**Micro linear actuator module: product brief**

**Who needs it**
- Makers of humanoid robot hands, for driving fingers, and builders of small automation.
- They want one electric push rod with motor, drive and position sensing built in, because a palm has no room for separate boxes.

**What it must do**
- Stroke: 10 mm, push and pull.
- Force: 60 N rated, 150 N for half a second.
- Speed: up to 18 mm/s.
- Duty: 25% at rated force.
- Power off: hold 60 N.
- Return to a commanded place within 0.03 mm either way.
- Know its position at power-on, with no homing move.
- Links to the finger have ball ends, so the load lies along the rod.

**Room and mass**
- 30 mm wide and 12.5 mm thick at most, as modules lie stacked in the palm.
- 46 mm long at most, rod in, over rod tip and lead outlet.
- 45 g at most, without the lead.

**Interfaces (fixed by the hand)**
- Rod end: female M4 x 0.7, 5 mm of thread.
- Mounting: a flat face under the module. In one line parallel to the rod are two M1.6 screws 8 mm apart, with a 2 mm dowel 4 mm ahead of each. Dowels stand 2.5 mm out of the face.
- Supply: 12 V DC within 10%, 10.6 W rated, 1.5 A in short peaks.
- Commands: RS485.
- Lead: 370 mm, four cores, four-way plug of 1.25 mm pitch.

**Environment**
- IP54, -10 to 45 °C.

**Business**
- 1,000 a year.
- Selling price about 750 dollars; parts and labour under 350.
- Made by a small precision machine shop. Its finest gear hob is module 0.3, and it has no thread grinder.

The designer's answer:

**1. What the brief asks of the drive**

At rated force the rod delivers 60 N × 0.018 m/s = 1.1 W at most. The harder cases are 150 N from rest and 60 N held with no power. Thrust acts both ways, so every joint between finger and mounting face must carry 150 N in push and in pull.

**2. Fold the drive, with the board on edge**

- In line, a 16 mm motor, a 9.5 mm reducer, 10 mm of stroke, an 8.2 mm nut and 6.7 mm of bearings add up to 50 mm before any front guide. The limit is 46. The motor therefore lies beside the screw, and gears at the rear carry the drive across.
- A drive board laid flat over the rod would need 8.5 for the rod's guide, 4.3 for board and parts and two 0.8 walls: 14.4 mm against 12.5. On edge, left of the rod, it costs width instead.
- The width is then 0.8 wall, 4.3 board bay, 0.65 wall, 8.5 guide, 3.05 web, 8.2 motor bore and 0.8 wall: 26.3 mm. The body is 11 thick and 39 long.

**3. A roller screw without timing teeth**

- A plain screw of this lead, at a friction of 0.12, is about 40% efficient. It would give some 115 N at peak current, so it loses. A ball nut needs a hardened internal helix and a ball return, which this shop cannot grind.
- A planetary roller screw normally has gear teeth on its rollers. At module 0.3 a 1.5 mm roller would have five, which is useless. We use ring-grooved, stepped rollers: a thick middle rolls on the screw and two thin ends roll in ring grooves in the nut. The screw then has the only helix, and it can be lapped.
- Pitch diameters are 2 for the screw, 1.5 and 1 for the rollers, and 4.5 for the nut. With a pitch of 0.7 the rod moves 0.54 mm a turn.
- Five rollers with three loaded ridges each share 150 N at 10 N a ridge. Contact stress is estimated at 2,700 MPa, so screw, rollers and nut are hardened steel. Both figures assume even sharing; with the screw's pitch up to 0.005 out and rollers alike to 0.002, the worst ridge's load must be worked out. Life is still to be tested.
- The price of having no teeth is creep: the lead strays some 4% with load.

**4. Motor and gears**

- The motor is a coreless brushless one, 8 × 16 mm, 1 mN·m rated and 2.4 peak, with a 16:1 planetary reducer.
- Force: 16 × 0.81 (reducer) × 0.92 (spur gears) × 0.55 (screw) × 2π/0.54 mm gives 76 N per mN·m. Less 0.08 of drag, rated torque gives 70 N. From rest, less a 0.25 detent as well, peak torque gives 158 N.
- Speed: 18 / 0.54 × 60 × 16 = 32,000 rpm at the mean lead, and 32,000 / 0.96 = 33,333 at a lead 4% short. A motor that stops at 32,000 would then give 17.3 mm/s, so ours is rated for 35,000.
- Winding: at 33,333 rpm and 60 N, a warm winding of 2 mN·m/A would need 7.0 V + 0.42 A × 9.5 Ω = 11.0 V, and the supply may fall to 10.8. Ours has fewer turns and gives 1.8 mN·m/A, so it needs 6.3 V + 0.47 A × 7.7 Ω = 9.9 V. The price is current: peak torque takes 2.4 / 1.8 = 1.33 A instead of 1.2.
- Holding: 60 N × 0.54/2π/16 = 0.32 mN·m at the motor with no friction at all. Detent and drag give 0.33, so no brake is fitted.
- Screw and motor axes are 11.4 apart. Two equal gears would measure 12 mm over their tips, leaving no room for walls. Three gears of 17, 21 and 17 teeth at module 0.3 keep the largest to 6.9.
- At peak the idler's bearing carries 2 × 10 N, against a static rating of 40 N.

**5. Carrying the thrust to the hand**

- Two 3 × 8 × 3 angular contact bearings sit back to back on a shoulder of the gear case. Each bears 190/0.38 = 500 N along its axis.
- The screw's thinnest section ahead of the bearings, 1.70 across, sees 150/2.27 = 66 MPa. In pull, the M1.6 lock thread sees about 140 MPa at its root, plus preload.
- A push tries to part the gear case from the main housing. Four M1.2 tie screws hold it. The left pair is nearer the rod and takes 48 N each, or 76 MPa at the root.
- The host's dowels lie 5.7 mm beside the rod. If one takes all the thrust plus the couple, it carries √(150² + 107²) = 184 N, just under 40 MPa on the hole.

**6. Guiding and sealing the rod**

- The rod is 6.47 across and runs in a bronze bush. Its rear collar, 8.42 over four flats, slides in an 8.5 square way and stops it turning.
- The length adds up simply: bush end at 7.0 mm from the front, 10.5 of travel, 10.5 of collar, gear case at 28. Collar against bush and collar against gear case are the stops, 0.25 beyond each end of the stroke.
- A nitrile ring behind the front lip seals the rod. Sealant closes the seams and a grommet closes the lead's outlet.

**7. Measure the rod, not the motor**

Because the lead creeps, motor turns cannot give the position. A linear encoder would take a large share of a 350 dollar budget. Instead, a 3 × 0.5 magnet in the collar passes two Hall sensors 5 mm apart on the drive board. They read absolutely, so there is no homing. A magnet on the motor's tail serves commutation and speed only.

**8. Housing material and process**

Moulds or dies do not pay at 1,000 a year, so the housing is milled from 6061-T6 and nickel-plated. The four pieces weigh about 16 g; in steel they would weigh 46 g and break the mass limit alone. Guide and board bay run right through the main housing, so they can be broached.

**Making**

- Front plate, main housing, gear case, rear plate: 6061-T6, milled. Both bearing seats are finished in one holding.
- Rod: 420 stainless, turned, flats milled, hardened, ground, polished.
- Screw: 16MnCr5, turned, case-hardened, journals ground, thread lapped.
- Rollers and nut: 100Cr6, turned, hardened, ground. Plain rings suit an ordinary grinder.
- Drive gears: 16MnCr5, hobbed and case-hardened. Idler: phosphor bronze, hobbed.
- Bush: phosphor bronze. Carriers: brass. Nut retainer: 303 stainless. All turned.
- Clips: bent spring wire. Insulator: laser-cut film. Boards: FR4.
- Bought: motor, reducer, bearings, shims, magnets, seal, pins, screws, lock nut, pin sockets, thermal pad, grommet, crimp sleeve, four-core lead, plug.

**Wiring**

The lead enters at the rear, behind the board bay, and its four cores are soldered to the drive board. One flat cable crosses above the rod's guide to the sensor board, which plugs onto the motor's pins. All soldering is done on the bench.

**Assembly**

1. Bond dowels and idler pin into the gear case.
2. Fit front bearing, screw, shim, rear bearing, gear and lock nut.
3. Bond in motor and reducer; add their gear and the idler.
4. Put one carrier and its clip into the nut, snap the rollers into that carrier, and close the nut with the other pair. Bond the magnet into the rod, lock the nut in it, and run the rod onto the screw.
5. Slide on the main housing, with silicone round the motor, and fit the tie screws.
6. Stick in the insulator, then insert the wired boards from the front, lead first.
7. Close the rear plate, then the front plate with seal and bush. Fit the plug.

For service, the boards come out forwards once the front plate is off, the dabs of silicone are cut, and the lead is freed at the rear and stripped of its plug.

**Check against the brief**

- Stroke 10 mm: met; 10.5 between stops.
- 60 N rated: met by calculation, 70 N, or 67 at a lead 4% long.
- 150 N peak: missed in the worst case, else to be tested. The 158 N worked out leaves 5%, and rests on 55% screw efficiency. With a lead 4% long, 150 N takes 1.32 A. At 45 °C the warm winding has 8.2 Ω, so that needs 10.8 V, all of the lowest supply. A winding with fewer turns, within the 1.5 A, must be worked out before release.
- 18 mm/s: to be tested. With a lead 4% short, the motor's 35,000 rpm allows 18 × 35,000 / 33,333 = 18.9, and the 9.9 V it needs at 18 leaves 0.9 V (at 45 °C, 0.6 V) of the lowest supply for bridge and lead. The 4% is a guess, so the rod must be timed on 10.8 V at 60 N, in push and in pull.
- 25% duty: to be tested. About 3.5 W of heat while running, or 1.3 W in the mean, should warm the case some 25 K. At 45 °C the winding then reaches 93 °C in still air, and the drive cuts out at 85 °C on the motor's pin; the heat of stacked modules must be worked out.
- Hold 60 N unpowered: to be tested. Without friction in screw and gears it only just holds at the mean lead; a lead 4% long needs a little of that friction.
- 0.03 mm: to be tested; 0.02 expected.
- Position at power-on: met; between the stops the magnet is never more than 2.75 mm along from a sensor.
- Width 26.3 of 30, thickness 11 of 12.5: met. Length 41.2 of 46 with the rod in, over tip and grommet: met.
- Mass 38 g of 45, estimated: met.
- M4 x 0.7 with 5 mm of thread, two M1.6 holes 8 apart, a 2 mm dowel hole 3 deep 4 ahead of each, 370 mm four-core lead with 1.25 mm plug, RS485: met.
- 12 V, 10.6 W: met; 60 N at 18 mm/s takes about 5 W at the motor. Peak motor current is limited to 1.33 A, 1.37 with the electronics, within the 1.5 allowed.
- IP54 and -10 to 45 °C: to be tested. The rod has a ring but no outer wiper.
- Cost: not costed; parts and labour must be priced against the 350 dollars before release. Served by Hall sensors, the in-house screw and a housing without moulds.

Still open: the reducer must be fit for 35,000 rpm, above usual catalogue limits, and a supplier has yet to be confirmed, for it and for the motor. If none is found, motor and ratio must be chosen anew. The end stops have no buffers and rely on the drive stopping first; the force of a hit at full speed must be worked out.

design.py (build123d, millimetres) builds the pieces and their assembly, and ends with product, the parts list, where each made piece names the folder of its shop programs. Its other words: bodies: what moves as one, the first standing still; joins: how the copies of a body hold; joints: a tree, each at 0 in the pose drawn; flexible: thin and springy; stops: copies that meet at the end of a range; couples: gears, screws, belts and cables; cables: drawn only; order: each copy with the way it comes from, and how far; show: about six seconds of the product at work; stands: false if it is held, hung or bolted down; mounted: what a wall, door or bench holds; planet: wheels on a carrier; part_of: the larger machine; carries: the load of its use; yearly: how many are made in a year; spec: the ratings, loads, sizes and flows of such a product; lead: screwed in along its way; drives: what moves each axis; tools: tool points with their payload; unit: two parts of one bought reducer or screw; tolerances: datums, sizes and fits that matter, by piece. Part 1 of 2:

FILE: design.py
"""Micro linear servo actuator: 10 mm stroke, 60 N rated, 150 N peak, 12 V, RS485.

A coreless brushless motor and its 16:1 gearbox lie beside a planetary roller screw; three spur
gears at the rear carry the drive across. The drive board stands on edge on the other side of the rod,
and reads the rod's place from a magnet in its collar.
Each piece is built along its own Z, which points out of the front; its X is across the width and
its Y is up. The housing sections have their origin on the rod's axis, in their front face.
"""
from math import acos, copysign, cos, radians, sin, tan

from build123d import *


WIDTH, THICK, LENGTH, CORNER_R = 26.3, 11, 39, 1
FRONT_L, MAIN_L = 3, 25
CASE_L = LENGTH - FRONT_L - MAIN_L
REAR_L, RIM, RIM_R, RIM_PLAY = 1.6, 0.8, 1.5, 0.05  # the rear plate is let into a rim, which takes its side loads
PLATE_W, PLATE_H = WIDTH - 2 * (RIM + RIM_PLAY), THICK - 2 * (RIM + RIM_PLAY)
MAIN_Y, CASE_Y, REAR_Y = FRONT_L, FRONT_L + MAIN_L, LENGTH - REAR_L
ROD_X, AXIS_Z = 10, THICK / 2
MIDDLE_U = WIDTH / 2 - ROD_X  # u runs right from the rod's axis, and v up
EDGE_BREAK, LEAD_IN = 0.1, 0.3
STROKE, OUT = 10, 8.5  # OUT: how far the rod stands out of the front face
OVERRUN, STAND = 0.25, 0.75  # free travel past each end of the stroke, and the rod's stand-out at its inner stop
TRAVEL, HOME = STROKE + 2 * OVERRUN, STAND + OVERRUN  # from stop to stop, and the stand-out at which the stroke begins

# Cover screws form their own M1.2 thread, which also locks them, as the smallest tap is M1.6
SCREW_D, SCREW_PITCH, HEAD_D, HEAD_H, SOCKET_AF = 1.2, 0.25, 1.9, 0.8, 0.9
SHORT_SCREW, LONG_SCREW = 4, 12
CLEAR_D, PILOT_D, PILOT_DEPTH, CASE_PILOT_DEPTH = 1.3, 1.1, 3.5, 3.8
SINK_D, FRONT_SINK, NOTCH_W = 2.2, 1.3, 1.5
SCREW_EDGE = 1.4
SCREW_V = THICK / 2 - SCREW_EDGE
LEFT_SCREWS = [(SCREW_EDGE - ROD_X, side * SCREW_V) for side in (1, -1)]
RIGHT_SCREWS = [(WIDTH - SCREW_EDGE - ROD_X, side * SCREW_V) for side in (1, -1)]
CORNER_SCREWS = LEFT_SCREWS + RIGHT_SCREWS
WEB_U = 5.7  # in the web between rod and motor
FRONT_SCREWS = CORNER_SCREWS + [(WEB_U, -SCREW_V)]
CASE_SCREW = (12, SCREW_V)
REAR_SCREWS = CORNER_SCREWS + [CASE_SCREW]  # each under a notch in the rim
# The tie screws in the corners bear on the gear case. Two cover screws hold the rear plate, the upper one in an open slot
PLATE_SCREWS = [CASE_SCREW, (-4.7, -3.2)]

# Two M1.6 mounting holes underneath, 8 apart, the first 18 from the rear
# In line with them, two 2 H7 holes for the host's ISO 8734 dowels, which take the thrust (185 N each at peak, 37 MPa)
MOUNT_D, MOUNT_DRILL, MOUNT_THREAD, MOUNT_DEPTH, MOUNT_PITCH = 1.6, 1.25, 3.2, 4.4, 8
MOUNT_YS = [LENGTH - 18 - k * MOUNT_PITCH for k in range(2)]
LOCATOR_D, LOCATOR_DEPTH = 2.01, 3  # H7 once plated
LOCATOR_YS = [y - MOUNT_PITCH / 2 for y in MOUNT_YS]

# Dowels and idler pin; the nickel takes 0.01 of their play
# They are bonded in the gear case and not pressed, as no reamer is under 2
DOWEL_D, DOWEL_PLAY, DOWEL_L, DOWEL_HOLE = 2, 0.03, 4, 3
IDLER_PIN_D, IDLER_PIN_L = 1.99, 7.8  # a DIN 5402-3 needle roller of the smallest sort, on which the idler's bearing slides
MAIN_DOWELS = [(6.1, side * 3) for side in (1, -1)]

# Rod, with an ISO 261 M4 x 0.7 thread for a rod end
ROD_D, ROD_PLAY, ROD_CHAMFER = 6.5, 0.03, 0.3
EYE_D, EYE_DRILL, EYE_THREAD, EYE_DEPTH, EYE_SINK = 4, 3.3, 5, 6.5, 4.4  # depths
ROD_BORE, ROD_BORE_FROM = 3, 9.2
TARGET_D, TARGET_T, TARGET_PLAY, TARGET_FROM = 3, 0.5, 0.05, 22.3  # magnet in the collar's left flat, behind the tip

# Square guide, front bush and rod seal
GUIDE, GUIDE_R, GUIDE_PLAY, COLLAR_D = 8.5, 2, 0.08, 9.6
BOSS_END, BOSS_PLAY = 6.5, GUIDE_PLAY
LIP_L, LIP_D, GLAND_L = 0.6, 6.65, 0.8
SEAL_BORE, SEAL_CORD = 6.5, 0.6  # squeezed 18% in the bush's seat
BUSH_D, BUSH_PLAY, BUSH_FLANGE_D, BUSH_FLANGE = 7.45, 0.04, 8.3, 0.5  # bonded: a press would close its thin wall on the rod
BUSH_Y = LIP_L + GLAND_L
BUSH_L = BOSS_END + BUSH_FLANGE - BUSH_Y
COLLAR_FROM, ROD_L = STAND + BOSS_END + BUSH_FLANGE + TRAVEL, STAND + CASE_Y

# Planetary roller screw
# Its rollers are ring-grooved and stepped, and so need no timing teeth, which no hob is fine enough for
# Such rollers creep, and the lead strays some 4% with the load; so the servo loop is closed on the rod, not on the motor.
# The screw's thread is lapped after hardening, until pitch and run-out are within 0.005, for want of a thread grinder
PITCH, ADDENDUM, DEDENDUM = 0.7, 0.1, 0.14  # 90 degree flanks
FLANK_PLAY = 0.01  # on each flank of the screw's groove; its helix takes up 0.003 of that
CROWN = 0.005  # the rollers' flanks fall away so far at the crest (R 2.8), and bear on the pitch line: 2700 MPa at peak
SCREW_R, ROLLER_R, ROLLER_END_R, ROLLERS = 1, 0.75, 0.5, 5  # pitch radii
ORBIT_R = SCREW_R + ROLLER_R
NUT_R = ORBIT_R + ROLLER_END_R
CAGE_RATIO = 1 / (1 + NUT_R * ROLLER_R / (ROLLER_END_R * SCREW_R))  # cage turns for a turn of the screw
LEAD = PITCH * (1 - CAGE_RATIO)  # 0.54 mm of stroke a turn
ROLLER_STEP = PITCH / ROLLERS  # each roller's middle ridges lie so much further on than its neighbour's
END_RIDGES, ROLLER_HALF = (2.5 * PITCH, 3.5 * PITCH), 4 * PITCH
ROOT_FLAT = PITCH / 2 - 2 * DEDENDUM
ROLLER_PIN_D, ROLLER_PIN_L = 0.5, 0.7
PIN_MARK = 0.25  # the front pin is so much longer for each step, which tells a roller's kind and its way round
NUT_D, NUT_PLAY, NUT_L, NUT_RELIEF_D, NUT_RELIEF_L = 6.5, 0.02, 8.2, 5.4, 3.4
CAGE_SEAT_D, CAGE_D, CAGE_BORE, CAGE_T, CAGE_HOLE, CAGE_FLOAT = 5.2, 5.1, 2.4, 0.5, 0.6, 0.05
CAGE_THROAT, CAGE_MOUTH, CAGE_SINK = 0.47, 0.8, 0.8  # a pin snaps into its hole from the bore, or finds it by a countersink
CLIP_WIRE, CLIP_R, CLIP_ARC, CLIP_GROOVE_W, NUT_LIP = 0.3, 2.6, 300, 0.5, 0.3
RETAINER_D, RETAINER_PITCH, RETAINER_L, RETAINER_AF, RETAINER_THREAD = 7, 0.5, 1.4, 4.05, 2.2
NUT_MIDDLE = ROD_L - 0.1 - RETAINER_L - NUT_L / 2  # behind the rod's tip
SHAFT_Y, THREAD_L, RUN_OUT = 9.7, 14.7, 1.3
JOURNAL_D, GEAR_SEAT_D, SHAFT_FLANGE_D, SHAFT_FLANGE, LOCK_D, LOCK_PITCH, LOCK_L = 3, 2, 3.8, 0.6, 1.6, 0.35, 2.6

# Two 719/3 AC angular contact bearings, back to back on a shoulder of the gear case
# Each bears about 500 N along its axis (C0 190 N, 25 degrees), over three times the peak thrust.
BEARING_D, BEARING_W, INNER_RING_D, SHOULDER_D, SHOULDER = 8, 3, 4.4, 6.9, 0.7
BEARING_SEAT_D, SEAT_LEAD_IN, REAR_RECESS_D = BEARING_D + 0.01, 0.2, 8.6  # the seats are H7 once plated
SHIM_D = 4  # as thick as the shoulder, and chosen for a light preload
BEARING_Y = CASE_Y + 0.1
SHOULDER_Y = BEARING_Y + BEARING_W
FLOOR_Y = SHOULDER_Y + SHOULDER + BEARING_W  # floor of the gear room
JOURNAL_END = FLOOR_Y - 0.4  # short of the rear bearing's face, so that the lock nut clamps the narrowest rings that ISO 492 allows

# Transfer gears, 1:1
MODULE, GEAR_TEETH, IDLER_TEETH, BACKLASH, PRESSURE_ANGLE = 0.3, 17, 21, 0.04, 20
FACE_W, HUB_D, HUB_L, FLAT, GEAR_PLAY, GEAR_ROOM = 1.8, 4, 0.2, 0.8, 0.03, 0.3
GEAR_L = HUB_L + FACE_W
IDLER_U = MODULE * (GEAR_TEETH + IDLER_TEETH) / 2
MOTOR_U = 2 * IDLER_U
LOCK_Y = FLOOR_Y + GEAR_L
SHAFT_L = LOCK_Y + 1.5 - SHAFT_Y
NUT_POCKET_D, NUT_POCKET = 4.5, 1.1

# The idler runs on a 672 ball bearing (C0 40 N, against 20 N at peak), in the middle of its width
IDLER_BEARING_D, IDLER_BEARING_W, IDLER_RING_D, IDLER_PLAY, IDLER_LIP_D = 4, 1.2, 2.6, 0.02, 3.5
IDLER_LIP = (FACE_W - IDLER_BEARING_W) / 2
IDLER_SHIM = HUB_L + IDLER_LIP

# Motor, gearbox and encoder
MOTOR_D, MOTOR_PLAY, MOTOR_ROOM_D, MOTOR_L, MOTOR_SHAFT_D = 8, 0.05, 8.2, 16, 1
MOTOR_NOSE_D, MOTOR_NOSE_PITCH, MOTOR_NOSE_L, ROTOR_D, ROTOR_L = 5.5, 0.35, 1.4, 3.4, 11
GEARBOX_RATIO, GEARBOX_L, GEARBOX_SEAT, GEARBOX_NOSE_D, GEARBOX_NOSE_L, NOSE_HOLE = 16, 9.5, 4, 4, 2.6, 4.5
RING_BORE, CARRIER_L, SUN_D, SUN_L = 6.4, 4, 1.8, 1.8
GEARBOX_Y = CASE_Y + GEARBOX_SEAT - GEARBOX_L
MOTOR_Y = GEARBOX_Y - MOTOR_L
MAGNET_D, MAGNET_L, MAGNET_GAP = 3, 1, 0.3
SENSOR_D, SENSOR_PLAY, SENSOR_SEAT, SENSOR_FLAT, SENSOR_POCKET_D, SENSOR_POCKET = 8.8, 0.2, 0.9, 3.5, 8, 1.5
# The motor's three terminal pins plug into sockets in the sensor board; their uneven spacing keys it
TERMINAL_D, TERMINAL_L, TERMINAL_R = 0.4, 4.1, 3
TERMINALS = [(-TERMINAL_R, 0), (0, -TERMINAL_R), (TERMINAL_R, 0)]
SOCKET_D, SOCKET_L, SOCKET_HOLE, SOCKET_FLANGE_D, SOCKET_FLANGE = 0.95, 2.2, 1, 1.3, 0.4

# Drive board, its bay and the wire ways
BOARD_T, BOARD_H, BOARD_L, BOARD_U, BOARD_PLAY = 0.8, 9.2, 24.8, -7.1, 0.2
BAY_LEFT, BAY_RELIEF, BAY_RIGHT, BAY_LEFT_H, BAY_RIGHT_H = -9.2, -7.4, -4.9, 5.8, 8.4
BAY_U, BAY_W = (BAY_LEFT + BAY_RIGHT) / 2, BAY_RIGHT - BAY_LEFT
CABLE_BAY_L, CABLE_BAY_H, CABLE_BAY_R, CABLE_HOLE, CABLE_U = FLOOR_Y - CASE_Y, 5.2, 2, 4, -6.9
# The flat cable crosses from the board's bay to the motor in a channel, stuck to its roof, 0.3 above the front plate's pilot
CHANNEL_W, CHANNEL_DEPTH, CHANNEL_ROOF = 1.5, 2.1, THICK / 2 - 0.8
CHANNEL_V = CHANNEL_ROOF - CHANNEL_W / 2
CHANNEL = [(BOARD_U + BOARD_T, CHANNEL_V), (MOTOR_U, CHANNEL_V)]
FILM_T, FILM_H = 0.2, 7.6
PAD_FROM, PAD_L, PAD_H, PAD_T = 5.8, 4.5, 3.5, 2.5  # a thermal pad leads the bridge's heat from the board's back into the bay's wall
BOARD_Y = MAIN_Y + (MAIN_L - BOARD_L) / 2
LIVE_GAP = 0.5  # from the side walls of the bay to any bare pad
# Solder pads, holes and sensors: along the board from its front edge, and up from its middle
SUPPLY_HOLES = [(23.6, v) for v in (1.8, 0.6, -0.6, -1.8)]
ROD_SENSORS = [(TARGET_FROM - HOME - share * STROKE - BOARD_Y, 0) for share in (0.75, 0.25)]
DRIVE_FLEX_X, SENSOR_FLEX_V, PHASE_PITCH, FLEX_PITCH = 1.3, 2.3, 0.9, 0.6
FLEX_PHASES, FLEX_WAYS = ("U", "V", "W"), ("GND", "ENC_A", "ENC_B", "NTC", "ENC_PWM", "+3V3")

# Leads, their way out and the plug
CABLE_D, CORE_D, CORE_HOLE, FLEX_T, FLEX_W = 2.2, 0.6, 0.55, 0.2, 1.9
GROMMET_D, GROMMET_FLANGE_D, GROMMET_FLANGE, GROMMET_BEAD_D, GROMMET_OUT = 3.2, 3.9, 0.8, 3.7, 1.2
GROMMET_GRIP = 0.1  # on the hole and on the lead, which squeezes its wall 17%
SLEEVE_D, SLEEVE_BORE, SLEEVE_L, SLEEVE_FLANGE_D, SLEEVE_FLANGE = 2.5, 2, 2, 3.8, 0.25
SLEEVE_Y = REAR_Y - GROMMET_FLANGE - SLEEVE_L
PLUG_W, PLUG_H, PLUG_L, PLUG_PITCH = 6.75, 3.2, 3.95, 1.25


# Sketches and features that several pieces share

def section_block(length):
    """A length of the body's section, its edges broken."""
    with BuildPart() as block:
        with BuildSketch():
            with Locations((MIDDLE_U, 0)):
                RectangleRounded(WIDTH, THICK, CORNER_R)
        extrude(amount=-length)
        chamfer(block.faces().filter_by(Plane.XY).edges(), EDGE_BREAK)
    return block.part


def turned(points):
    """The solid of a half section of (radius, z) points."""
    with BuildPart() as piece:
        with BuildSketch(Plane.XZ):
            Polygon(*points, align=None)
        revolve(axis=Axis.Z)
    return piece.part


def stepped(steps, bore=0):
    """A round piece of (diameter, length) steps, from z = 0 rearward."""
    points, z = [(bore / 2, 0)], 0
    for diameter, length in steps:
        points += [(diameter / 2, z), (diameter / 2, z - length)]
        z -= length
    return turned(points + [(bore / 2, z)])


def hole(diameter, depth, lead_in=0, point=True):
    """What a 140 degree drill or a flat-bottomed tool takes out below z = 0."""
    r = diameter / 2
    mouth = [(r + lead_in, 0), (r, -lead_in)] if lead_in else [(r, 0)]
    return turned([(0, 0), *mouth, (r, -depth), (0, -depth - r * tan(radians(20)) * point)])


def cut(tool, places, face=Pos()):
    """Takes the tool out of the piece in hand, at each place on a face."""
    add([face * Pos(*place) * tool for place in places], mode=Mode.SUBTRACT)


def cut_from_rear(tool, length, places):
    cut(Rot(180, 0, 0) * tool, places, Pos(0, 0, -length))


def notches(places, width=NOTCH_W):
    """Slots that open screw recesses or holes to the top or the bottom face."""
    with BuildSketch() as slots:
        with Locations(*[(u, v + SCREW_EDGE * v / SCREW_V) for u, v in places]):
            Rectangle(width, 2 * SCREW_EDGE)
    return slots.sketch


def bay_outline():
    """The board's bay: room for tall parts on the left and flat ones on the right, and a slot for each bare edge."""
    slot_left, slot_right = BOARD_U - BOARD_PLAY / 2, BOARD_U + BOARD_T + BOARD_PLAY / 2
    slot_top = (BOARD_H + BOARD_PLAY) / 2
    upper = [(BAY_RIGHT, BAY_RIGHT_H / 2), (slot_right, BAY_RIGHT_H / 2), (slot_right, slot_top),
             (slot_left, slot_top), (slot_left, BAY_RIGHT_H / 2), (BAY_RELIEF, BAY_RIGHT_H / 2),
             (BAY_RELIEF, BAY_LEFT_H / 2), (BAY_LEFT, BAY_LEFT_H / 2)]
    return upper + [(u, -v) for u, v in reversed(upper)]


def tip_diameter(teeth):
    return MODULE * (teeth + 2)


def gear_outline(teeth):
    """Involute teeth, the first on +X."""
    pitch_r, alpha = MODULE * teeth / 2, radians(PRESSURE_ANGLE)
    base_r, tip_r, root_r = pitch_r * cos(alpha), tip_diameter(teeth) / 2, pitch_r - 1.25 * MODULE
    half_at_base = radians(90 / teeth) - BACKLASH / 2 / pitch_r + tan(alpha) - alpha

    def half_angle(r):
        pressure = acos(min(base_r / r, 1))
        return half_at_base - tan(pressure) + pressure

    def polar(r, angle):
        return r * cos(angle), r * sin(angle)

    flank = [base_r + (tip_r - base_r) * k / 4 for k in range(5)]
    with BuildSketch() as wheel:
        with BuildLine():
            for k in range(teeth):
                middle, step = radians(360 * k / teeth), radians(360 / teeth)
                for side in (-1, 1):
                    Line(*[polar(r, middle + side * half_at_base) for r in (root_r, base_r)])
                    Spline(*[polar(r, middle + side * half_angle(r)) for r in flank])
                ThreePointArc(*[polar(tip_r, middle + side * half_angle(tip_r)) for side in (-1, 0, 1)])
                ThreePointArc(*[polar(root_r, middle + a) for a in (half_at_base, step / 2, step - half_at_base)])
        make_face()
    return wheel.sketch


def ridge(pitch_r, z, outward=1):
    """The four corners of one straight-flanked ring ridge, in rising z."""
    root, crest = pitch_r - outward * DEDENDUM, pitch_r + outward * ADDENDUM
    return [(root, z - PITCH / 4 - DEDENDUM), (crest, z - PITCH / 4 + ADDENDUM),
            (crest, z + PITCH / 4 - ADDENDUM), (root, z + PITCH / 4 + DEDENDUM)]


def mirrored(points):
    return [(r, -z) for r, z in reversed(points)]


def shaft_flat(z, length):
    """What is milled off a 2 mm shaft, from z rearward, to drive a gear."""
    return Pos(FLAT, 0, z) * Box(1, GEAR_SEAT_D, length, align=(Align.MIN, Align.CENTER, Align.MAX), mode=Mode.PRIVATE)


# Housing

def make_front_plate():
    with BuildPart() as plate:
        add(section_block(FRONT_L))
        with BuildSketch(Plane.XY.offset(-FRONT_L)):  # pilot that enters the square guide
            RectangleRounded(GUIDE - BOSS_PLAY, GUIDE - BOSS_PLAY, GUIDE_R)
        extrude(amount=FRONT_L - BOSS_END)
        chamfer(plate.faces().sort_by(Axis.Z)[0].edges(), 2 * EDGE_BREAK)
        cut_from_rear(hole(BUSH_D, BOSS_END - LIP_L, EDGE_BREAK, point=False), BOSS_END, [(0, 0)])
        cut(hole(LIP_D, FRONT_L, EDGE_BREAK), [(0, 0)])
        cut_from_rear(hole(SENSOR_POCKET_D, SENSOR_POCKET, point=False), FRONT_L, [(MOTOR_U, 0)])  # clears the sensor board
        with Locations(*FRONT_SCREWS):
            CounterBoreHole(CLEAR_D / 2, SINK_D / 2, FRONT_SINK)
        extrude(notches(LEFT_SCREWS), amount=-FRONT_SINK, mode=Mode.SUBTRACT)
    return plate.part


def make_main_housing():
    with BuildPart() as housing:
        add(section_block(MAIN_L))
        with BuildSketch():
            RectangleRounded(GUIDE, GUIDE, GUIDE_R)
            Polygon(*bay_outline(), align=None)
        extrude(amount=-MAIN_L, mode=Mode.SUBTRACT)
        for end, size in ((0, LEAD_IN), (-1, EDGE_BREAK)):
            mouths = housing.faces().filter_by(Plane.XY).sort_by(Axis.Z)[end].inner_wires()
            chamfer(mouths.sort_by(Axis.X)[-1].edges(), size)
        cut_from_rear(hole(MOTOR_ROOM_D, MAIN_L, LEAD_IN), MAIN_L, [(MOTOR_U, 0)])
        cut(hole(SENSOR_D, SENSOR_SEAT, point=False), [(MOTOR_U, 0)])
        with BuildSketch():  # channel for the flat cable
            start, end = CHANNEL
            SlotCenterPoint(((start[0] + end[0]) / 2, CHANNEL_V), end, CHANNEL_W)
        extrude(amount=-CHANNEL_DEPTH, mode=Mode.SUBTRACT)
        cut(hole(PILOT_D, PILOT_DEPTH), FRONT_SCREWS)
        cut_from_rear(hole(PILOT_D, PILOT_DEPTH), MAIN_L, CORNER_SCREWS)
        cut_from_rear(hole(DOWEL_D + DOWEL_PLAY, DOWEL_HOLE, EDGE_BREAK), MAIN_L, MAIN_DOWELS)
        underside = Pos(WEB_U, -THICK / 2, MAIN_Y) * Rot(90, 0, 0)
        for tool in (hole(MOUNT_DRILL, MOUNT_DEPTH), hole(MOUNT_D, MOUNT_THREAD, point=False)):
            cut(tool, [(0, -y) for y in MOUNT_YS], underside)
        cut(hole(LOCATOR_D, LOCATOR_DEPTH, EDGE_BREAK), [(0, -y) for y in LOCATOR_YS], underside)
    return housing.part


def gear_room():
    """Centre and diameter of the room round each gear; that of the screw's gear also lets the rear bearing pass."""
    return [(0, REAR_RECESS_D), *[(u, tip_diameter(teeth) + 2 * GEAR_ROOM) for u, teeth in ((IDLER_U, IDLER_TEETH), (MOTOR_U, GEAR_TEETH))]]


def make_gear_case():
    with BuildPart() as case:
        add(section_block(CASE_L))
        with BuildSketch(Plane.XY.offset(-CASE_L)):  # seat of the rear plate
            with Locations((MIDDLE_U, 0)):
                RectangleRounded(WIDTH - 2 * RIM, THICK - 2 * RIM, RIM_R)
        extrude(amount=REAR_L, mode=Mode.SUBTRACT)
        chamfer(case.faces().sort_by(Axis.Z)[0].inner_wires()[0].edges(), SEAT_LEAD_IN)
        cut_from_rear(hole(SINK_D, REAR_L, point=False), CASE_L, REAR_SCREWS)
        extrude(Pos(0, 0, -CASE_L) * notches(REAR_SCREWS), amount=REAR_L, mode=Mode.SUBTRACT)
        for u, diameter in gear_room():
            cut_from_rear(hole(diameter, LENGTH - FLOOR_Y, point=False), CASE_L, [(u, 0)])
        cut(hole(BEARING_SEAT_D, SHOULDER_Y - CASE_Y, SEAT_LEAD_IN, point=False), [(0, 0)])
        cut_from_rear(hole(BEARING_SEAT_D, BEARING_W, SEAT_LEAD_IN, point=False), FLOOR_Y - CASE_Y, [(0, 0)])
        cut(hole(MOTOR_D + MOTOR_PLAY, GEARBOX_SEAT, LEAD_IN, point=False), [(MOTOR_U, 0)])
        for u, diameter in ((CABLE_U, CABLE_HOLE), (0, SHOULDER_D), (IDLER_U, DOWEL_D + DOWEL_PLAY), (MOTOR_U, NOSE_HOLE)):
            with Locations((u, 0)):
                Hole(diameter / 2)
        with BuildSketch():  # cable bay, walled off from the gears
            with Locations((BAY_U, 0)):
                RectangleRounded(BAY_W, CABLE_BAY_H, CABLE_BAY_R)
        extrude(amount=-CABLE_BAY_L, mode=Mode.SUBTRACT)
        with Locations(*CORNER_SCREWS):
            Hole(CLEAR_D / 2)
        cut(hole(DOWEL_D + DOWEL_PLAY, DOWEL_HOLE, EDGE_BREAK), MAIN_DOWELS)
        cut_from_rear(hole(PILOT_D, CASE_PILOT_DEPTH), CASE_L - REAR_L, PLATE_SCREWS)
    return case.part


def make_rear_plate():
    with BuildPart() as plate:
        with BuildSketch():
            with Locations((MIDDLE_U, 0)):
                RectangleRounded(PLATE_W, PLATE_H, RIM_R)
        extrude(amount=-REAR_L)
        cut(hole(NUT_POCKET_D, NUT_POCKET, point=False), [(0, 0)])
        with Locations((CABLE_U, 0)):
            Hole(GROMMET_D / 2)
        with Locations(*PLATE_SCREWS):
            Hole(CLEAR_D / 2)
        extrude(notches([CASE_SCREW], CLEAR_D), amount=-REAR_L, mode=Mode.SUBTRACT)
        for screws, depth in ((CORNER_SCREWS, REAR_L), (PLATE_SCREWS, HEAD_H)):  # cut corners for the tie screws, steps for its own
            with BuildSketch(Plane.XY.offset(-REAR_L)):
                for centre, width, height in head_rooms(screws):
                    with Locations(centre):
                        RectangleRounded(width, height, SINK_D / 2 - 0.01)
            extrude(amount=depth, mode=Mode.SUBTRACT)
    return plate.part


def head_rooms(screws):
    """Centre, width and height of the room for each screw's head, open to the rear plate's nearest edges."""
    rooms = []
    for u, v in screws:
        outward = copysign(SINK_D, u) * ((u, v) in CORNER_SCREWS)
        rooms.append(((u + outward / 2, v + copysign(SINK_D, v) / 2), SINK_D + abs(outward), 2 * SINK_D))
    return rooms


# Rod and its guide

def make_rod():
    r, collar_r = (ROD_D - ROD_PLAY) / 2, COLLAR_D / 2
    with BuildPart() as rod:
        add(turned([(0, 0), (r - ROD_CHAMFER, 0), (r, -ROD_CHAMFER), (r, -COLLAR_FROM),
                    (collar_r - LEAD_IN, -COLLAR_FROM), (collar_r, -COLLAR_FROM - LEAD_IN),
                    (collar_r, LEAD_IN - ROD_L), (collar_r - LEAD_IN, -ROD_L), (0, -ROD_L)]))
        with BuildSketch():  # four flats keep the rod from turning
            Rectangle(GUIDE - GUIDE_PLAY, GUIDE - GUIDE_PLAY)
        extrude(amount=-ROD_L, mode=Mode.INTERSECT)
        cut(hole(EYE_DRILL, EYE_DEPTH), [(0, 0)])
        cut(hole(EYE_D, EYE_THREAD, (EYE_SINK - EYE_D) / 2, point=False), [(0, 0)])
        for tool in (hole(ROD_BORE, ROD_L - ROD_BORE_FROM),
                     hole(NUT_D, ROD_L - NUT_MIDDLE + NUT_L / 2, point=False),
                     hole(RETAINER_D, RETAINER_THREAD, point=False)):
            cut_from_rear(tool, ROD_L, [(0, 0)])
        left_flat = Pos((GUIDE_PLAY - GUIDE) / 2, 0, -TARGET_FROM) * Rot(0, -90, 0)
        cut(hole(TARGET_D + TARGET_PLAY, TARGET_T + TARGET_PLAY, point=False), [(0, 0)], left_flat)
    return rod.part


def make_guide_bush():
    r, bore, neck = (BUSH_D - BUSH_PLAY) / 2, ROD_D / 2, BUSH_FLANGE - BUSH_L
    return turned([(bore, 0), (r - EDGE_BREAK, 0), (r, -LEAD_IN), (r, neck), (BUSH_FLANGE_D / 2, neck),
                   (BUSH_FLANGE_D / 2, -BUSH_L), (bore + LEAD_IN, -BUSH_L), (bore, LEAD_IN - BUSH_L)])


# Roller screw

def make_screw_shaft():
    """Its origin is the front end; the groove's middle crosses +X at z = 0."""
    crest, root = SCREW_R + ADDENDUM, SCREW_R - DEDENDUM
    neck, seat = BEARING_Y - SHAFT_FLANGE - SHAFT_Y - THREAD_L - RUN_OUT, SHAFT_Y + SHAFT_L - LOCK_L - JOURNAL_END
    with BuildPart() as groove:
        with BuildLine() as turn:
            Helix(PITCH, PITCH, SCREW_R)
        with BuildSketch(Plane.XZ):
            narrow, wide, over = ROOT_FLAT / 2 + FLANK_PLAY, PITCH / 4 + ADDENDUM + FLANK_PLAY, 0.02
            Polygon((root, -narrow), (crest + over, -wide - over), (crest + over, wide + over), (root, narrow), align=None)
        sweep(path=turn.line, is_frenet=True)
    with BuildPart() as shaft:
        add(Rot(0, 0, 90) * turned([(0, 0), (root - 0.05, 0), (crest, root - 0.05 - crest), (crest, -THREAD_L), (0, -THREAD_L)]))
        for k in range(int(THREAD_L / PITCH) + 3):
            add(Pos(0, 0, -k * PITCH) * groove.part, mode=Mode.SUBTRACT)
        add(Pos(0, 0, -THREAD_L) * stepped([(2 * root - 0.02, RUN_OUT), (2 * crest, neck), (SHAFT_FLANGE_D, SHAFT_FLANGE),
                                            (JOURNAL_D, JOURNAL_END - BEARING_Y), (GEAR_SEAT_D, seat), (LOCK_D, LOCK_L)]))
        chamfer(shaft.edges().filter_by(GeomType.CIRCLE).filter_by(lambda edge: abs(edge.radius - JOURNAL_D / 2) < 1e-6)
                .sort_by(Axis.Z)[0], SEAT_LEAD_IN)
        add(shaft_flat(SHAFT_Y - JOURNAL_END, seat), mode=Mode.SUBTRACT)
    return shaft.part


def roller_neck(offset):
    """Radius, start and end of the flat between a roller's last middle ridge and its first end ridge."""
    start, end = offset + PITCH + PITCH / 4, END_RIDGES[0] - PITCH / 4
    r = max(ROLLER_END_R - DEDENDUM, (ROLLER_R + ROLLER_END_R + start - end + ROOT_FLAT) / 2)
    return r, start + ROLLER_R - r, end - ROLLER_END_R + r


def crowned_flank(pitch_r, z, foot_r, side):
    """Foot, pitch point and crest of one flank of the ridge at z."""
    return [(pitch_r + h, z + side * (PITCH / 4 - h - CROWN * (h / ADDENDUM) ** 2)) for h in (foot_r - pitch_r, 0, ADDENDUM)]


def roller_flanks(step):
    """In rising z. Three ridges in the middle meet the screw; two at each thinner end meet the nut."""
    offset, pin, end_root, root = step * ROLLER_STEP, ROLLER_PIN_D / 2, ROLLER_END_R - DEDENDUM, ROLLER_R - DEDENDUM
    ridges = [*[(ROLLER_END_R, -z) for z in reversed(END_RIDGES)], *[(ROLLER_R, offset + k * PITCH) for k in (-1, 0, 1)],
              *[(ROLLER_END_R, z) for z in END_RIDGES]]
    feet = [pin, end_root, roller_neck(-offset)[0], root, root, roller_neck(offset)[0], end_root, pin]
    return [flank for (r, z), behind, ahead in zip(ridges, feet, feet[1:])
            for flank in (crowned_flank(r, z, behind, -1), crowned_flank(r, z, ahead, 1)[::-1])]


def roller_tips(step):
    return -ROLLER_HALF - ROLLER_PIN_L, ROLLER_HALF + ROLLER_PIN_L + step * PIN_MARK


def roller(step):
    flanks, (rear, front), pin = roller_flanks(step), roller_tips(step), ROLLER_PIN_D / 2
    with BuildPart() as piece:
        with BuildSketch(Plane.XZ):
            with BuildLine():
                for flank in flanks:
                    ThreePointArc(*flank)
                for flank, following in zip(flanks, flanks[1:]):
                    Line(flank[-1], following[0])
                Polyline(flanks[-1][-1], (pin, front - EDGE_BREAK), (pin - EDGE_BREAK, front), (0, front),
                         (0, rear), (pin - EDGE_BREAK, rear), (pin, rear + EDGE_BREAK), flanks[0][0])
            make_face()
        revolve(axis=Axis.Z)
    return piece.part


def make_roller_a():
    return roller(0)


def make_roller_b():
    return roller(1)


def make_roller_c():
    return roller(2)


def nut_profile():
    """The nut's bore from its middle to its front end."""
    root, relief, seat, groove = NUT_R + DEDENDUM, NUT_RELIEF_D / 2, CAGE_SEAT_D / 2, CLIP_R + CLIP_WIRE / 2
    inner, outer = (ridge(NUT_R, z + PITCH / 2, -1) for z in END_RIDGES)
    lip = NUT_L / 2 - NUT_LIP
    return [(relief, NUT_RELIEF_L / 2), (root, NUT_RELIEF_L / 2), *inner, *outer[:2], (outer[1][0], ROLLER_HALF),
            (seat, ROLLER_HALF), (seat, lip - CLIP_GROOVE_W), (groove, lip - CLIP_GROOVE_W), (groove, lip),
            (seat, lip), (seat, NUT_L / 2)]


def make_roller_nut():
    r = (NUT_D - NUT_PLAY) / 2
    half = nut_profile() + [(r - EDGE_BREAK, NUT_L / 2), (r, NUT_L / 2 - LEAD_IN)]
    return turned(half + mirrored(half))


def cage_throats():
    """A star whose arms taper from the carrier's bore into its holes."""
    mouth, waist = (CAGE_BORE / 2 - 0.1, CAGE_MOUTH / 2), (ORBIT_R - CAGE_HOLE / 2, CAGE_THROAT / 2)
    side = [mouth, waist, (ORBIT_R, CAGE_THROAT / 2)]
    arm = [(r, -w) for r, w in side] + side[::-1]
    angles = [radians(360 * k / ROLLERS) for k in range(ROLLERS)]
    return [(r * cos(a) - w * sin(a), r * sin(a) + w * cos(a)) for a in angles for r, w in arm]


def make_carrier_ring():
    """Its countersunk front face goes toward the rollers."""
    with BuildPart() as ring:
        add(stepped([(CAGE_D, CAGE_T)], CAGE_BORE))
        with PolarLocations(ORBIT_R, ROLLERS):
            CounterSinkHole(CAGE_HOLE / 2, CAGE_SINK / 2, counter_sink_angle=90)
        with BuildSketch():
            Polygon(*cage_throats(), align=None)
        extrude(amount=-CAGE_T, mode=Mode.SUBTRACT)
    return ring.part


def make_retaining_clip():
    with BuildPart() as clip:
        with BuildSketch(Plane.XZ):
            with Locations((CLIP_R, 0)):
                Circle(CLIP_WIRE / 2)
        revolve(axis=Axis.Z, revolution_arc=CLIP_ARC)
    return clip.part


def make_nut_retainer():
    with BuildPart() as ring:
        add(stepped([(RETAINER_D, RETAINER_L)]))
        with BuildSketch():  # for an ISO 2936 hexagon key of 4 mm; the screw's flange passes into it
            RegularPolygon(RETAINER_AF / 2, 6, major_radius=False)
        extrude(amount=-RETAINER_L, mode=Mode.SUBTRACT)
    return ring.part


# Transfer gears

def make_drive_gear():
    with BuildPart() as gear:
        add(stepped([(HUB_D, HUB_L)]))
        extrude(Pos(0, 0, -HUB_L) * gear_outline(GEAR_TEETH), amount=-FACE_W)
        with BuildSketch():
            Circle((GEAR_SEAT_D + GEAR_PLAY) / 2)
            split(bisect_by=Plane.YZ.offset(FLAT + GEAR_PLAY / 2), keep=Keep.BOTTOM)
        extrude(amount=-GEAR_L, mode=Mode.SUBTRACT)
    return gear.part


def make_idler_gear():
    with BuildPart() as gear:
        extrude(gear_outline(IDLER_TEETH), amount=-FACE_W)
        cut(hole(IDLER_BEARING_D + IDLER_PLAY, FACE_W - IDLER_LIP, EDGE_BREAK, point=False), [(0, 0)])
        Hole(IDLER_LIP_D / 2)
    return gear.part


# Boards

def make_drive_board():
    with BuildPart() as board:
        Box(BOARD_L, BOARD_H, BOARD_T, align=(Align.MIN, Align.CENTER, Align.MIN))
        with Locations(*SUPPLY_HOLES):
            Hole(CORE_HOLE / 2)
    return board.part


def make_sensor_board():
    with BuildPart() as board:
        with BuildSketch():
            Circle((SENSOR_D - SENSOR_PLAY) / 2)
            split(bisect_by=Plane.XZ.offset(-SENSOR_FLAT))  # the flat cable passes over this edge
            with Locations(*TERMINALS):
                Circle(SOCKET_HOLE / 2, mode=Mode.SUBTRACT)
        extrude(amount=BOARD_T)
    return board.part


def make_insulator():
    with BuildPart() as film:
        Box(BOARD_L, FILM_H, FILM_T, align=(Align.MIN, Align.CENTER, Align.MIN))
    return film.part


# Bought parts

def make_cover_screw(length):
    with BuildPart() as screw:
        add(Pos(0, 0, HEAD_H) * stepped([(HEAD_D, HEAD_H), (SCREW_D, length)]))
        chamfer(screw.faces().sort_by(Axis.Z)[-1].edges(), EDGE_BREAK)
        with BuildSketch(Plane.XY.offset(HEAD_H)):
            RegularPolygon(SOCKET_AF / 2, 6, major_radius=False)
        extrude(amount=-0.7 * HEAD_H, mode=Mode.SUBTRACT)
    return screw.part


def make_pin(diameter, length):
    with BuildPart() as pin:
        Cylinder(diameter / 2, length, align=(Align.CENTER, Align.CENTER, Align.MIN))
        chamfer(pin.edges().filter_by(GeomType.CIRCLE), diameter / 10)
    return pin.part


def make_lock_nut():
    with BuildPart() as nut:
        with BuildSketch():
            RegularPolygon(3.2 / 2, 6, major_radius=False)
            Circle(LOCK_D / 2, mode=Mode.SUBTRACT)
        extrude(amount=1.3)
        add(turned([(0, 0), (1.6, 0), (1.85, 0.2), (1.85, 1.1), (1.6, 1.3), (0, 1.3)]), mode=Mode.INTERSECT)
    return nut.part


def make_bearing_outer(diameter, width, inner_d):
    with BuildPart() as ring:
        add(stepped([(diameter, width)], inner_d + 0.1))
        chamfer(ring.edges().filter_by(GeomType.CIRCLE).sort_by(SortBy.RADIUS)[-2:], width / 20)
    return ring.part


def make_ring(diameter, width, bore):
    """A bearing's inner ring, or a shim."""
    return stepped([(diameter, width)], bore)


def make_rod_seal():
    with BuildPart() as ring:
        Torus((SEAL_BORE + SEAL_CORD) / 2, SEAL_CORD / 2)
    return ring.part


def make_motor_stator():
    with BuildPart() as stator:
        add(stepped([(MOTOR_D, MOTOR_L), (MOTOR_NOSE_D, MOTOR_NOSE_L)], MOTOR_SHAFT_D + 0.04))
        with Locations((0, 0, -MOTOR_L / 2)):
            Cylinder(ROTOR_D / 2 + 0.15, ROTOR_L + 0.2, mode=Mode.SUBTRACT)
        with BuildSketch():
            with Locations(*TERMINALS):
                Circle(TERMINAL_D / 2)
        extrude(amount=TERMINAL_L)
    return stator.part


def make_motor_rotor():
    tail, end = MAGNET_GAP + MAGNET_L, (MOTOR_L - ROTOR_L) / 2
    with BuildPart() as rotor:
        add(Pos(0, 0, tail) * stepped([(MOTOR_SHAFT_D, tail + end), (ROTOR_D, ROTOR_L), (MOTOR_SHAFT_D, end + MOTOR_NOSE_L + SUN_L)]))
    return rotor.part


def make_gearbox_ring():
    with BuildPart() as ring:
        add(stepped([(MOTOR_D, GEARBOX_L), (GEARBOX_NOSE_D, GEARBOX_NOSE_L)], GEAR_SEAT_D + 0.04))
        Hole(MOTOR_NOSE_D / 2, MOTOR_NOSE_L + 0.2)
        add(Pos(0, 0, -MOTOR_NOSE_L - 0.2) * stepped([(RING_BORE, SUN_L + CARRIER_L + 0.2)]), mode=Mode.SUBTRACT)
    return ring.part


def make_gearbox_sun():
    return stepped([(SUN_D, SUN_L)], MOTOR_SHAFT_D + 0.02)


def make_gearbox_carrier():
    start = MOTOR_NOSE_L + SUN_L + 0.35
    with BuildPart() as carrier:
        add(Pos(0, 0, -start) * stepped([(RING_BORE - 0.2, CARRIER_L), (GEAR_SEAT_D, LOCK_Y - GEARBOX_Y - start - CARRIER_L)]))
        add(shaft_flat(GEARBOX_Y - FLOOR_Y, GEAR_L), mode=Mode.SUBTRACT)
    return carrier.part


def make_rod_magnet():
    return stepped([(TARGET_D, TARGET_T)])


def make_encoder_magnet():
    return stepped([(MAGNET_D, MAGNET_L)], MOTOR_SHAFT_D + 0.02)


def make_pin_socket():
    """Its origin is the underside of the flange, in which a funnel leads the pin."""
    with BuildPart() as socket:
        add(Pos(0, 0, SOCKET_FLANGE) * stepped([(SOCKET_FLANGE_D, SOCKET_FLANGE), (SOCKET_D, SOCKET_L - SOCKET_FLANGE)]))
        cut(hole(TERMINAL_D, SOCKET_L, LEAD_IN), [(0, 0)], Pos(0, 0, SOCKET_FLANGE))
    return socket.part


def make_thermal_pad():
    """Drawn as squeezed between the drive board and the housing, by 16%."""
    with BuildPart() as pad:
        Box(PAD_L, PAD_H, BOARD_U - BAY_LEFT, align=Align.MIN)
    return pad.part


def make_grommet():
    with BuildPart() as grommet:
        add(stepped([(GROMMET_FLANGE_D, GROMMET_FLANGE), (GROMMET_D + GROMMET_GRIP, REAR_L), (GROMMET_BEAD_D, GROMMET_OUT)],
                    CABLE_D - GROMMET_GRIP))
        chamfer(grommet.faces().sort_by(Axis.Z)[0].outer_wire().edges(), LEAD_IN)
    return grommet.part


def make_strain_relief():
    """Drawn as crimped on the lead's jacket, from a bore of 2.3; its flange is wider than the hole in the rear plate."""
    return stepped([(SLEEVE_D, SLEEVE_L - SLEEVE_FLANGE), (SLEEVE_FLANGE_D, SLEEVE_FLANGE)], SLEEVE_BORE)


def make_plug():
    """Molex PicoBlade housing, four ways; the lead enters at x = 0."""
    with BuildPart() as plug:
        Box(PLUG_L, PLUG_W, PLUG_H, align=(Align.MIN, Align.CENTER, Align.MIN))
        with Locations(*[(PLUG_L, side * PLUG_W / 2, PLUG_H) for side in (1, -1)]):  # keys
            Box(PLUG_L, 0.8, PLUG_H, mode=Mode.SUBTRACT)
        with Locations(*[(PLUG_L, (k - 1.5) * PLUG_PITCH, PLUG_H / 2) for k in range(4)]):
            Box(PLUG_L, 0.6, 0.8, mode=Mode.SUBTRACT)
    return plug.part


# Places

def at(y, u=0, v=0):
    """Puts a piece's origin y behind the front face, u right of the rod's axis and v above it."""
    return Pos(ROD_X + u, y, AXIS_Z + v) * Rot(90, 0, 0)


def point(y, u=0, v=0):
    return [ROD_X + u, y, AXIS_Z + v]

FLIP = Rot(180, 0, 0)
FORWARD, REARWARD = [0, -1, 0], [0, 1, 0]
NUT_Y = NUT_MIDDLE - OUT
CAGE_ANGLE = 360 * ((SHAFT_Y - NUT_Y) / PITCH % 1)  # where the screw's groove passes the nut's middle
ROLLER_ANGLES = [CAGE_ANGLE + 360 * k / ROLLERS for k in range(ROLLERS)]
ROLLER_SPOTS = [(ORBIT_R * cos(radians(a)), ORBIT_R * sin(radians(a))) for a in ROLLER_ANGLES]
ROLLER_COPIES = ["Roller A-1", "Roller B-1", "Roller C-1", "Roller C-2", "Roller B-2"]
CLIP_Y = NUT_L / 2 - NUT_LIP - CLIP_WIRE / 2
ON_EDGE = Rot(90, 0, 0) * Rot(0, 90, 0)  # a board's X runs rearward and its Y up
SENSOR_Y = MAIN_Y + SENSOR_SEAT - BOARD_T
FLEX_LANE, FLEX_V = MAIN_Y + CHANNEL_DEPTH - FLEX_W / 2 - 0.1, CHANNEL_ROOF - FLEX_T / 2  # middle of the flat cable in its channel
PLUG_AT, PLUG_ANGLE = [-2.5, 50, 0], 130

if __name__ == "__main__":
    short_screw, long_screw, dowel = make_cover_screw(SHORT_SCREW), make_cover_screw(LONG_SCREW), make_pin(DOWEL_D, DOWEL_L)
    roller_b, roller_c, carrier_ring, clip = make_roller_b(), make_roller_c(), make_carrier_ring(), make_retaining_clip()
    drive_gear, socket = make_drive_gear(), make_pin_socket()
    outer_ring, inner_ring = make_bearing_outer(BEARING_D, BEARING_W, INNER_RING_D), make_ring(INNER_RING_D, BEARING_W, JOURNAL_D)
    assembly = Compound(children=[
        at(0) * make_front_plate(),  # Front plate-1
        at(MAIN_Y) * make_main_housing(),  # Main housing-1
        at(CASE_Y) * make_gear_case(),  # Gear case-1
        at(REAR_Y) * make_rear_plate(),  # Rear plate-1
        *[at(FRONT_SINK, *spot) * short_screw for spot in FRONT_SCREWS],  # Cover screw
        at(LENGTH - HEAD_H, *PLATE_SCREWS[0]) * FLIP * short_screw,  # Cover screw-6
        at(LENGTH - HEAD_H, *PLATE_SCREWS[1]) * FLIP * short_screw,  # Cover screw-7
        *[at(REAR_Y, *spot) * FLIP * long_screw for spot in CORNER_SCREWS],  # Tie screw
        *[at(CASE_Y + DOWEL_L / 2, *spot) * dowel for spot in MAIN_DOWELS],  # Dowel
        at(LOCK_Y, IDLER_U) * make_pin(IDLER_PIN_D, IDLER_PIN_L),  # Idler pin-1
        at(LIP_L + GLAND_L / 2) * make_rod_seal(),  # Rod seal-1
        at(BUSH_Y) * make_guide_bush(),  # Guide bush-1
        at(-OUT) * make_rod(),  # Rod-1
        at(TARGET_FROM - OUT, (GUIDE_PLAY - GUIDE) / 2 + TARGET_PLAY) * Rot(0, -90, 0) * make_rod_magnet(),  # Rod magnet-1
        at(NUT_Y) * make_roller_nut(),  # Roller nut-1
        at(NUT_Y + NUT_L / 2) * make_nut_retainer(),  # Nut retainer-1
        at(NUT_Y, *ROLLER_SPOTS[0]) * make_roller_a(),  # Roller A-1
        at(NUT_Y, *ROLLER_SPOTS[1]) * roller_b,  # Roller B-1
        at(NUT_Y, *ROLLER_SPOTS[2]) * roller_c,  # Roller C-1
        at(NUT_Y, *ROLLER_SPOTS[3]) * FLIP * roller_c,  # Roller C-2
        at(NUT_Y, *ROLLER_SPOTS[4]) * FLIP * roller_b,  # Roller B-2
        at(NUT_Y - ROLLER_HALF - CAGE_FLOAT) * Rot(0, 0, CAGE_ANGLE) * FLIP * carrier_ring,  # Carrier ring-1
        at(NUT_Y + ROLLER_HALF + CAGE_FLOAT) * Rot(0, 0, CAGE_ANGLE) * carrier_ring,  # Carrier ring-2
        *[at(NUT_Y + side * CLIP_Y) * clip for side in (-1, 1)],  # Retaining clip
        at(SHAFT_Y) * make_screw_shaft(),  # Screw shaft-1
        at(BEARING_Y) * outer_ring,  # Bearing outer ring-1
        at(BEARING_Y) * inner_ring,  # Bearing inner ring-1
        at(SHOULDER_Y) * make_ring(SHIM_D, SHOULDER, JOURNAL_D + 0.04),  # Shim-1
        at(FLOOR_Y) * FLIP * outer_ring,  # Bearing outer ring-2
        at(FLOOR_Y) * FLIP * inner_ring,  # Bearing inner ring-2
        at(FLOOR_Y) * drive_gear,  # Drive gear-1
        at(LOCK_Y) * FLIP * make_lock_nut(),  # Lock nut-1
        at(FLOOR_Y, IDLER_U) * make_ring(IDLER_RING_D, IDLER_SHIM, DOWEL_D + 0.04),  # Idler shim-1
        at(FLOOR_Y + IDLER_SHIM, IDLER_U) * make_bearing_outer(IDLER_BEARING_D, IDLER_BEARING_W, IDLER_RING_D),  # Idler outer ring-1
        at(FLOOR_Y + IDLER_SHIM, IDLER_U) * make_ring(IDLER_RING_D, IDLER_BEARING_W, DOWEL_D),  # Idler inner ring-1
        at(FLOOR_Y + HUB_L, IDLER_U) * make_idler_gear(),  # Idler gear-1
        at(FLOOR_Y, MOTOR_U) * drive_gear,  # Drive gear-2
        at(GEARBOX_Y, MOTOR_U) * make_gearbox_ring(),  # Gearbox ring-1
        at(GEARBOX_Y, MOTOR_U) * make_gearbox_carrier(),  # Gearbox carrier-1
        at(GEARBOX_Y + MOTOR_NOSE_L + 0.25, MOTOR_U) * make_gearbox_sun(),  # Gearbox sun-1
        at(MOTOR_Y, MOTOR_U) * make_motor_stator(),  # Motor stator-1
        at(MOTOR_Y, MOTOR_U) * make_motor_rotor(),  # Motor rotor-1
        at(MOTOR_Y - MAGNET_GAP - MAGNET_L, MOTOR_U) * make_encoder_magnet(),  # Encoder magnet-1
        at(SENSOR_Y, MOTOR_U) * Rot(0, 180, 0) * make_sensor_board(),  # Sensor board-1
        *[at(SENSOR_Y + BOARD_T, MOTOR_U + u, v) * FLIP * socket for u, v in TERMINALS],  # Pin socket
        Pos(*point(BOARD_Y, BOARD_U)) * ON_EDGE * make_drive_board(),  # Drive board-1
        Pos(*point(BOARD_Y, BAY_RIGHT - FILM_T)) * ON_EDGE * make_insulator(),  # Insulator-1
        Pos(*point(BOARD_Y + PAD_FROM, BAY_LEFT, BOARD_PLAY / 2 - BAY_LEFT_H / 2)) * ON_EDGE * make_thermal_pad(),  # Thermal pad-1
        at(REAR_Y - GROMMET_FLANGE, CABLE_U) * make_grommet(),  # Grommet-1
        at(SLEEVE_Y, CABLE_U) * make_strain_relief(),  # Strain relief-1
        Pos(*PLUG_AT) * Rot(0, 0, PLUG_ANGLE) * make_plug(),  # Plug-1
    ])


# Product

def made(folder, material, finish):
    return {"folder": folder, "material": material, "finish": finish}


def thread(male, d, pitch, start, end):
    return [{"male": male, "d": d, "pitch": pitch, "from": [0, 0, start], "to": [0, 0, end]}]


def cover_screw(length):
    return {"bought": f"thread-forming socket cap screw M1.2x{length}", "material": "stainless steel 420",
            "finish": "blackened steel", "threads": thread(True, SCREW_D, -SCREW_PITCH, 0, -length)}


def hinge(name, on, u=0, v=0, y=FLOOR_Y):
    return {"name": name, "type": "hinge", "on": on, "moves": name, "at": point(y, u, v), "axis": FORWARD}


def put(way, travel, *copies):
    return {"put": list(copies), "from": way, "travel": travel}


def lead(d, finish, *stations):
    return {"d": d, "finish": finish, "through": [["frame", place, way] for place, way in stations]}


def supply_core(k, finish):
    """From the end of the jacket to its hole in the drive board."""
    along, up = SUPPLY_HOLES[k]
    return lead(CORE_D, finish,
                (point(SLEEVE_Y - 0.5, CABLE_U + 0.3 * (-1) ** k, up / 3), FORWARD),
                (point(BOARD_Y + along + 3 * CORE_D, BAY_LEFT + CORE_D, 0.6 * up), FORWARD),
                (point(BOARD_Y + along, BOARD_U, up), [1, 0, 0]))


HOUSING = "aluminium 6061-T6", "satin nickel"
HARD = "bearing steel 100Cr6", "steel"
CASE_HARD = "case-hardening steel 16MnCr5", "steel"
# Balls, planets and windings inside the bought units are not drawn
# The motor is ordered with pins for leads, and with two notches in its iron return, which give the rotor a magnetic detent
MOTOR = "coreless brushless motor 8 x 16 with pins, 12 V, 6.5 ohm, 1.8 mN m/A, 1 mN m rated, 2.4 mN m peak at 1.33 A, 0.25 mN m detent, 35000 rpm"
GEARBOX = "planetary gearbox 8 mm, two stages, 16:1, high-speed type for 35000 rpm in at 25% duty, 35 mN m peak"
BEARING = "angular contact ball bearing 719/3 AC 3x8x3"
IDLER_BEARING = "ball bearing 672 2x4x1.2"

product = {
    "name": "Micro linear servo actuator",
    "yearly": 1000,
    "part_of": "robot hand",
    "stands": False,
    "mounted": ["Main housing-1"],
    "pieces": {
        "Front plate": made("front_plate", *HOUSING),
        "Main housing": made("main_housing", *HOUSING),
        "Gear case": made("gear_case", *HOUSING),
        "Rear plate": made("rear_plate", *HOUSING),
        "Rod": {**made("rod", "stainless steel 420", "polished stainless steel"),
                "threads": thread(False, RETAINER_D, RETAINER_PITCH, -ROD_L, RETAINER_THREAD - ROD_L)},
        "Guide bush": made("guide_bush", "phosphor bronze", "bronze"),
        "Screw shaft": made("screw_shaft", *CASE_HARD),
        "Roller A": made("roller_a", *HARD),
        "Roller B": made("roller_b", *HARD),
        "Roller C": made("roller_c", *HARD),
        "Roller nut": made("roller_nut", *HARD),
        "Carrier ring": made("carrier_ring", "brass C360", "brass"),
        "Retaining clip": {**made("retaining_clip", "stainless spring steel 301", "stainless steel"), "flexible": True},
        "Nut retainer": {**made("nut_retainer", "stainless steel 303", "stainless steel"),
                         "threads": thread(True, RETAINER_D, RETAINER_PITCH, 0, -RETAINER_L)},
        "Drive gear": made("drive_gear", *CASE_HARD),
        "Idler gear": made("idler_gear", "phosphor bronze", "bronze"),
        "Drive board": made("drive_board", "FR4", "green plastic"),
        "Sensor board": made("sensor_board", "FR4", "green plastic"),
        "Insulator": made("insulator", "PET", "#c98a1e plastic"),
        "Cover screw": cover_screw(SHORT_SCREW),
        "Tie screw": cover_screw(LONG_SCREW),
        "Dowel": {"bought": f"ISO2338 {DOWEL_D}x{DOWEL_L}"},
        "Idler pin": {"bought": f"hardened needle roller DIN 5402-3 {DOWEL_D}x{IDLER_PIN_L} G2, sort -8/-10 um", "material": HARD[0], "finish": "steel"},
        "Lock nut": {"bought": "ISO4032 M1.6"},
        "Rod seal": {"bought": f"ORING {SEAL_BORE}x{SEAL_CORD}", "material": "rubber NBR"},
        "Bearing outer ring": {"bought": BEARING, "material": HARD[0], "finish": "steel", "grams": 0.43},
        "Bearing inner ring": {"bought": BEARING, "material": HARD[0], "finish": "steel", "grams": 0.17},
        "Shim": {"bought": f"shim ring {JOURNAL_D}x{SHIM_D}x{SHOULDER}", "material": "spring steel", "finish": "steel"},
        "Idler outer ring": {"bought": IDLER_BEARING, "material": HARD[0], "finish": "steel", "grams": 0.04},
        "Idler inner ring": {"bought": IDLER_BEARING, "material": HARD[0], "finish": "steel", "grams": 0.02},
        "Idler shim": {"bought": f"shim ring {DOWEL_D}x{IDLER_RING_D}x{IDLER_SHIM:.1f}", "material": "spring steel", "finish": "steel"},
        "Motor stator": {"bought": MOTOR, "material": "steel", "finish": "stainless steel", "grams": 3.4,
                         "threads": thread(True, MOTOR_NOSE_D, MOTOR_NOSE_PITCH, -MOTOR_L, -MOTOR_L - MOTOR_NOSE_L)},
        "Motor rotor": {"bought": MOTOR, "material": "steel", "finish": "dark grey steel", "grams": 0.8},
        "Gearbox ring": {"bought": GEARBOX, "material": "steel", "finish": "steel", "grams": 2,
                         "threads": thread(False, MOTOR_NOSE_D, MOTOR_NOSE_PITCH, 0, -MOTOR_NOSE_L - 0.2)},
        "Gearbox sun": {"bought": GEARBOX, "material": "steel", "finish": "steel", "grams": 0.03},
        "Gearbox carrier": {"bought": GEARBOX, "material": "steel", "finish": "steel", "grams": 1},
        "Encoder magnet": {"bought": "diametral NdFeB ring magnet 3x1x1", "material": "steel", "finish": "nickel",
                           "grams": 0.05},
        "Rod magnet": {"bought": f"axial NdFeB disc magnet {TARGET_D}x{TARGET_T}, N45SH", "material": "steel", "finish": "nickel",
                       "grams": 0.03},
        "Pin socket": {"bought": "gold-plated solder receptacle for a 0.4 mm pin, 2 A", "material": "brass C360", "finish": "gold"},
        "Thermal pad": {"bought": f"soft silicone thermal pad {PAD_L}x{PAD_H}x{PAD_T}, 5 W/mK, one face tacky and one slick",
                        "material": "silicone", "finish": "#7fa3c4 plastic", "grams": 0.1},
        "Grommet": {"bought": "cable grommet 2.2 x 3.2", "material": "rubber NBR", "finish": "black rubber"},
        "Strain relief": {"bought": "flanged crimp sleeve for a 2.2 mm lead", "material": "brass C260", "finish": "brass"},
        "Plug": {"bought": "Molex PicoBlade 51021-0400 plug, 4 ways, 1.5 A with 28 AWG", "material": "PA6", "finish": "white plastic",
                 "grams": 0.1},
    },
    "bodies": {
        "frame": ["Main housing-1"],
        "rod": ["Rod-1", "Rod magnet-1", "Roller nut-1", "Nut retainer-1", "Retaining clip-1", "Retaining clip-2"],
        "cage": ["Carrier ring-1", "Carrier ring-2"],
        **{f"roller {k + 1}": [copy] for k, copy in enumerate(ROLLER_COPIES)},
        "screw": ["Screw shaft-1", "Bearing inner ring-1", "Bearing inner ring-2", "Shim-1", "Drive gear-1", "Lock nut-1"],
        "idler": ["Idler gear-1", "Idler outer ring-1"],
        "gearbox output": ["Gearbox carrier-1", "Drive gear-2"],
        "rotor": ["Motor rotor-1", "Gearbox sun-1", "Encoder magnet-1"],
    },
    # Glue is retaining compound on metal seats, and adhesive elsewhere.
    # Flange sealant closes the seams of the four housing pieces, and is not drawn
    "joins": [
        ["Guide bush-1", "Front plate-1", "glue"],
        ["Lock nut-1", "Screw shaft-1", "glue"],  # thread locker
        ["Nut retainer-1", "Rod-1", "glue"],  # thread locker
        *[[pin, "Gear case-1", "glue"] for pin in ("Dowel-1", "Dowel-2", "Idler pin-1")],
        ["Rod magnet-1", "Rod-1", "glue"],
        ["Idler inner ring-1", "Idler pin-1", "glue"],
        ["Idler outer ring-1", "Idler gear-1", "glue"],
        ["Gearbox ring-1", "Gear case-1", "glue"],
        ["Motor stator-1", "Main housing-1", "glue"],  # a soft silicone of 2 W/mK fills the gap round the motor: 0.13 K/W to the housing
        ["Drive gear-2", "Gearbox carrier-1", "glue"],
        ["Gearbox sun-1", "Motor rotor-1", "glue"],
        ["Encoder magnet-1", "Motor rotor-1", "glue"],
        *[[board, "Main housing-1", "glue"] for board in ("Sensor board-1", "Drive board-1")],  # dabs of silicone, which can be cut
        *[[f"Pin socket-{k + 1}", "Sensor board-1", "solder"] for k in range(len(TERMINALS))],
        ["Insulator-1", "Main housing-1", "glue"],
        ["Thermal pad-1", "Drive board-1", "glue"],  # by its tacky face
        ["Strain relief-1", "Grommet-1", "glue"],
        *[[f"Retaining clip-{k}", "Roller nut-1", "snap"] for k in (1, 2)],
    ],
    "joints": [
        {"name": "rod", "type": "slide", "on": "frame", "moves": "rod", "at": point(0), "axis": FORWARD,
         "range": [STAND - OUT, STAND + TRAVEL - OUT]},
        hinge("screw", "frame"),
        hinge("idler", "frame", IDLER_U),
        hinge("gearbox output", "frame", MOTOR_U),
        hinge("rotor", "frame", MOTOR_U, y=MOTOR_Y),
        hinge("cage", "rod", y=NUT_Y),
        *[hinge(f"roller {k + 1}", "cage", *spot, y=NUT_Y) for k, spot in enumerate(ROLLER_SPOTS)],
    ],
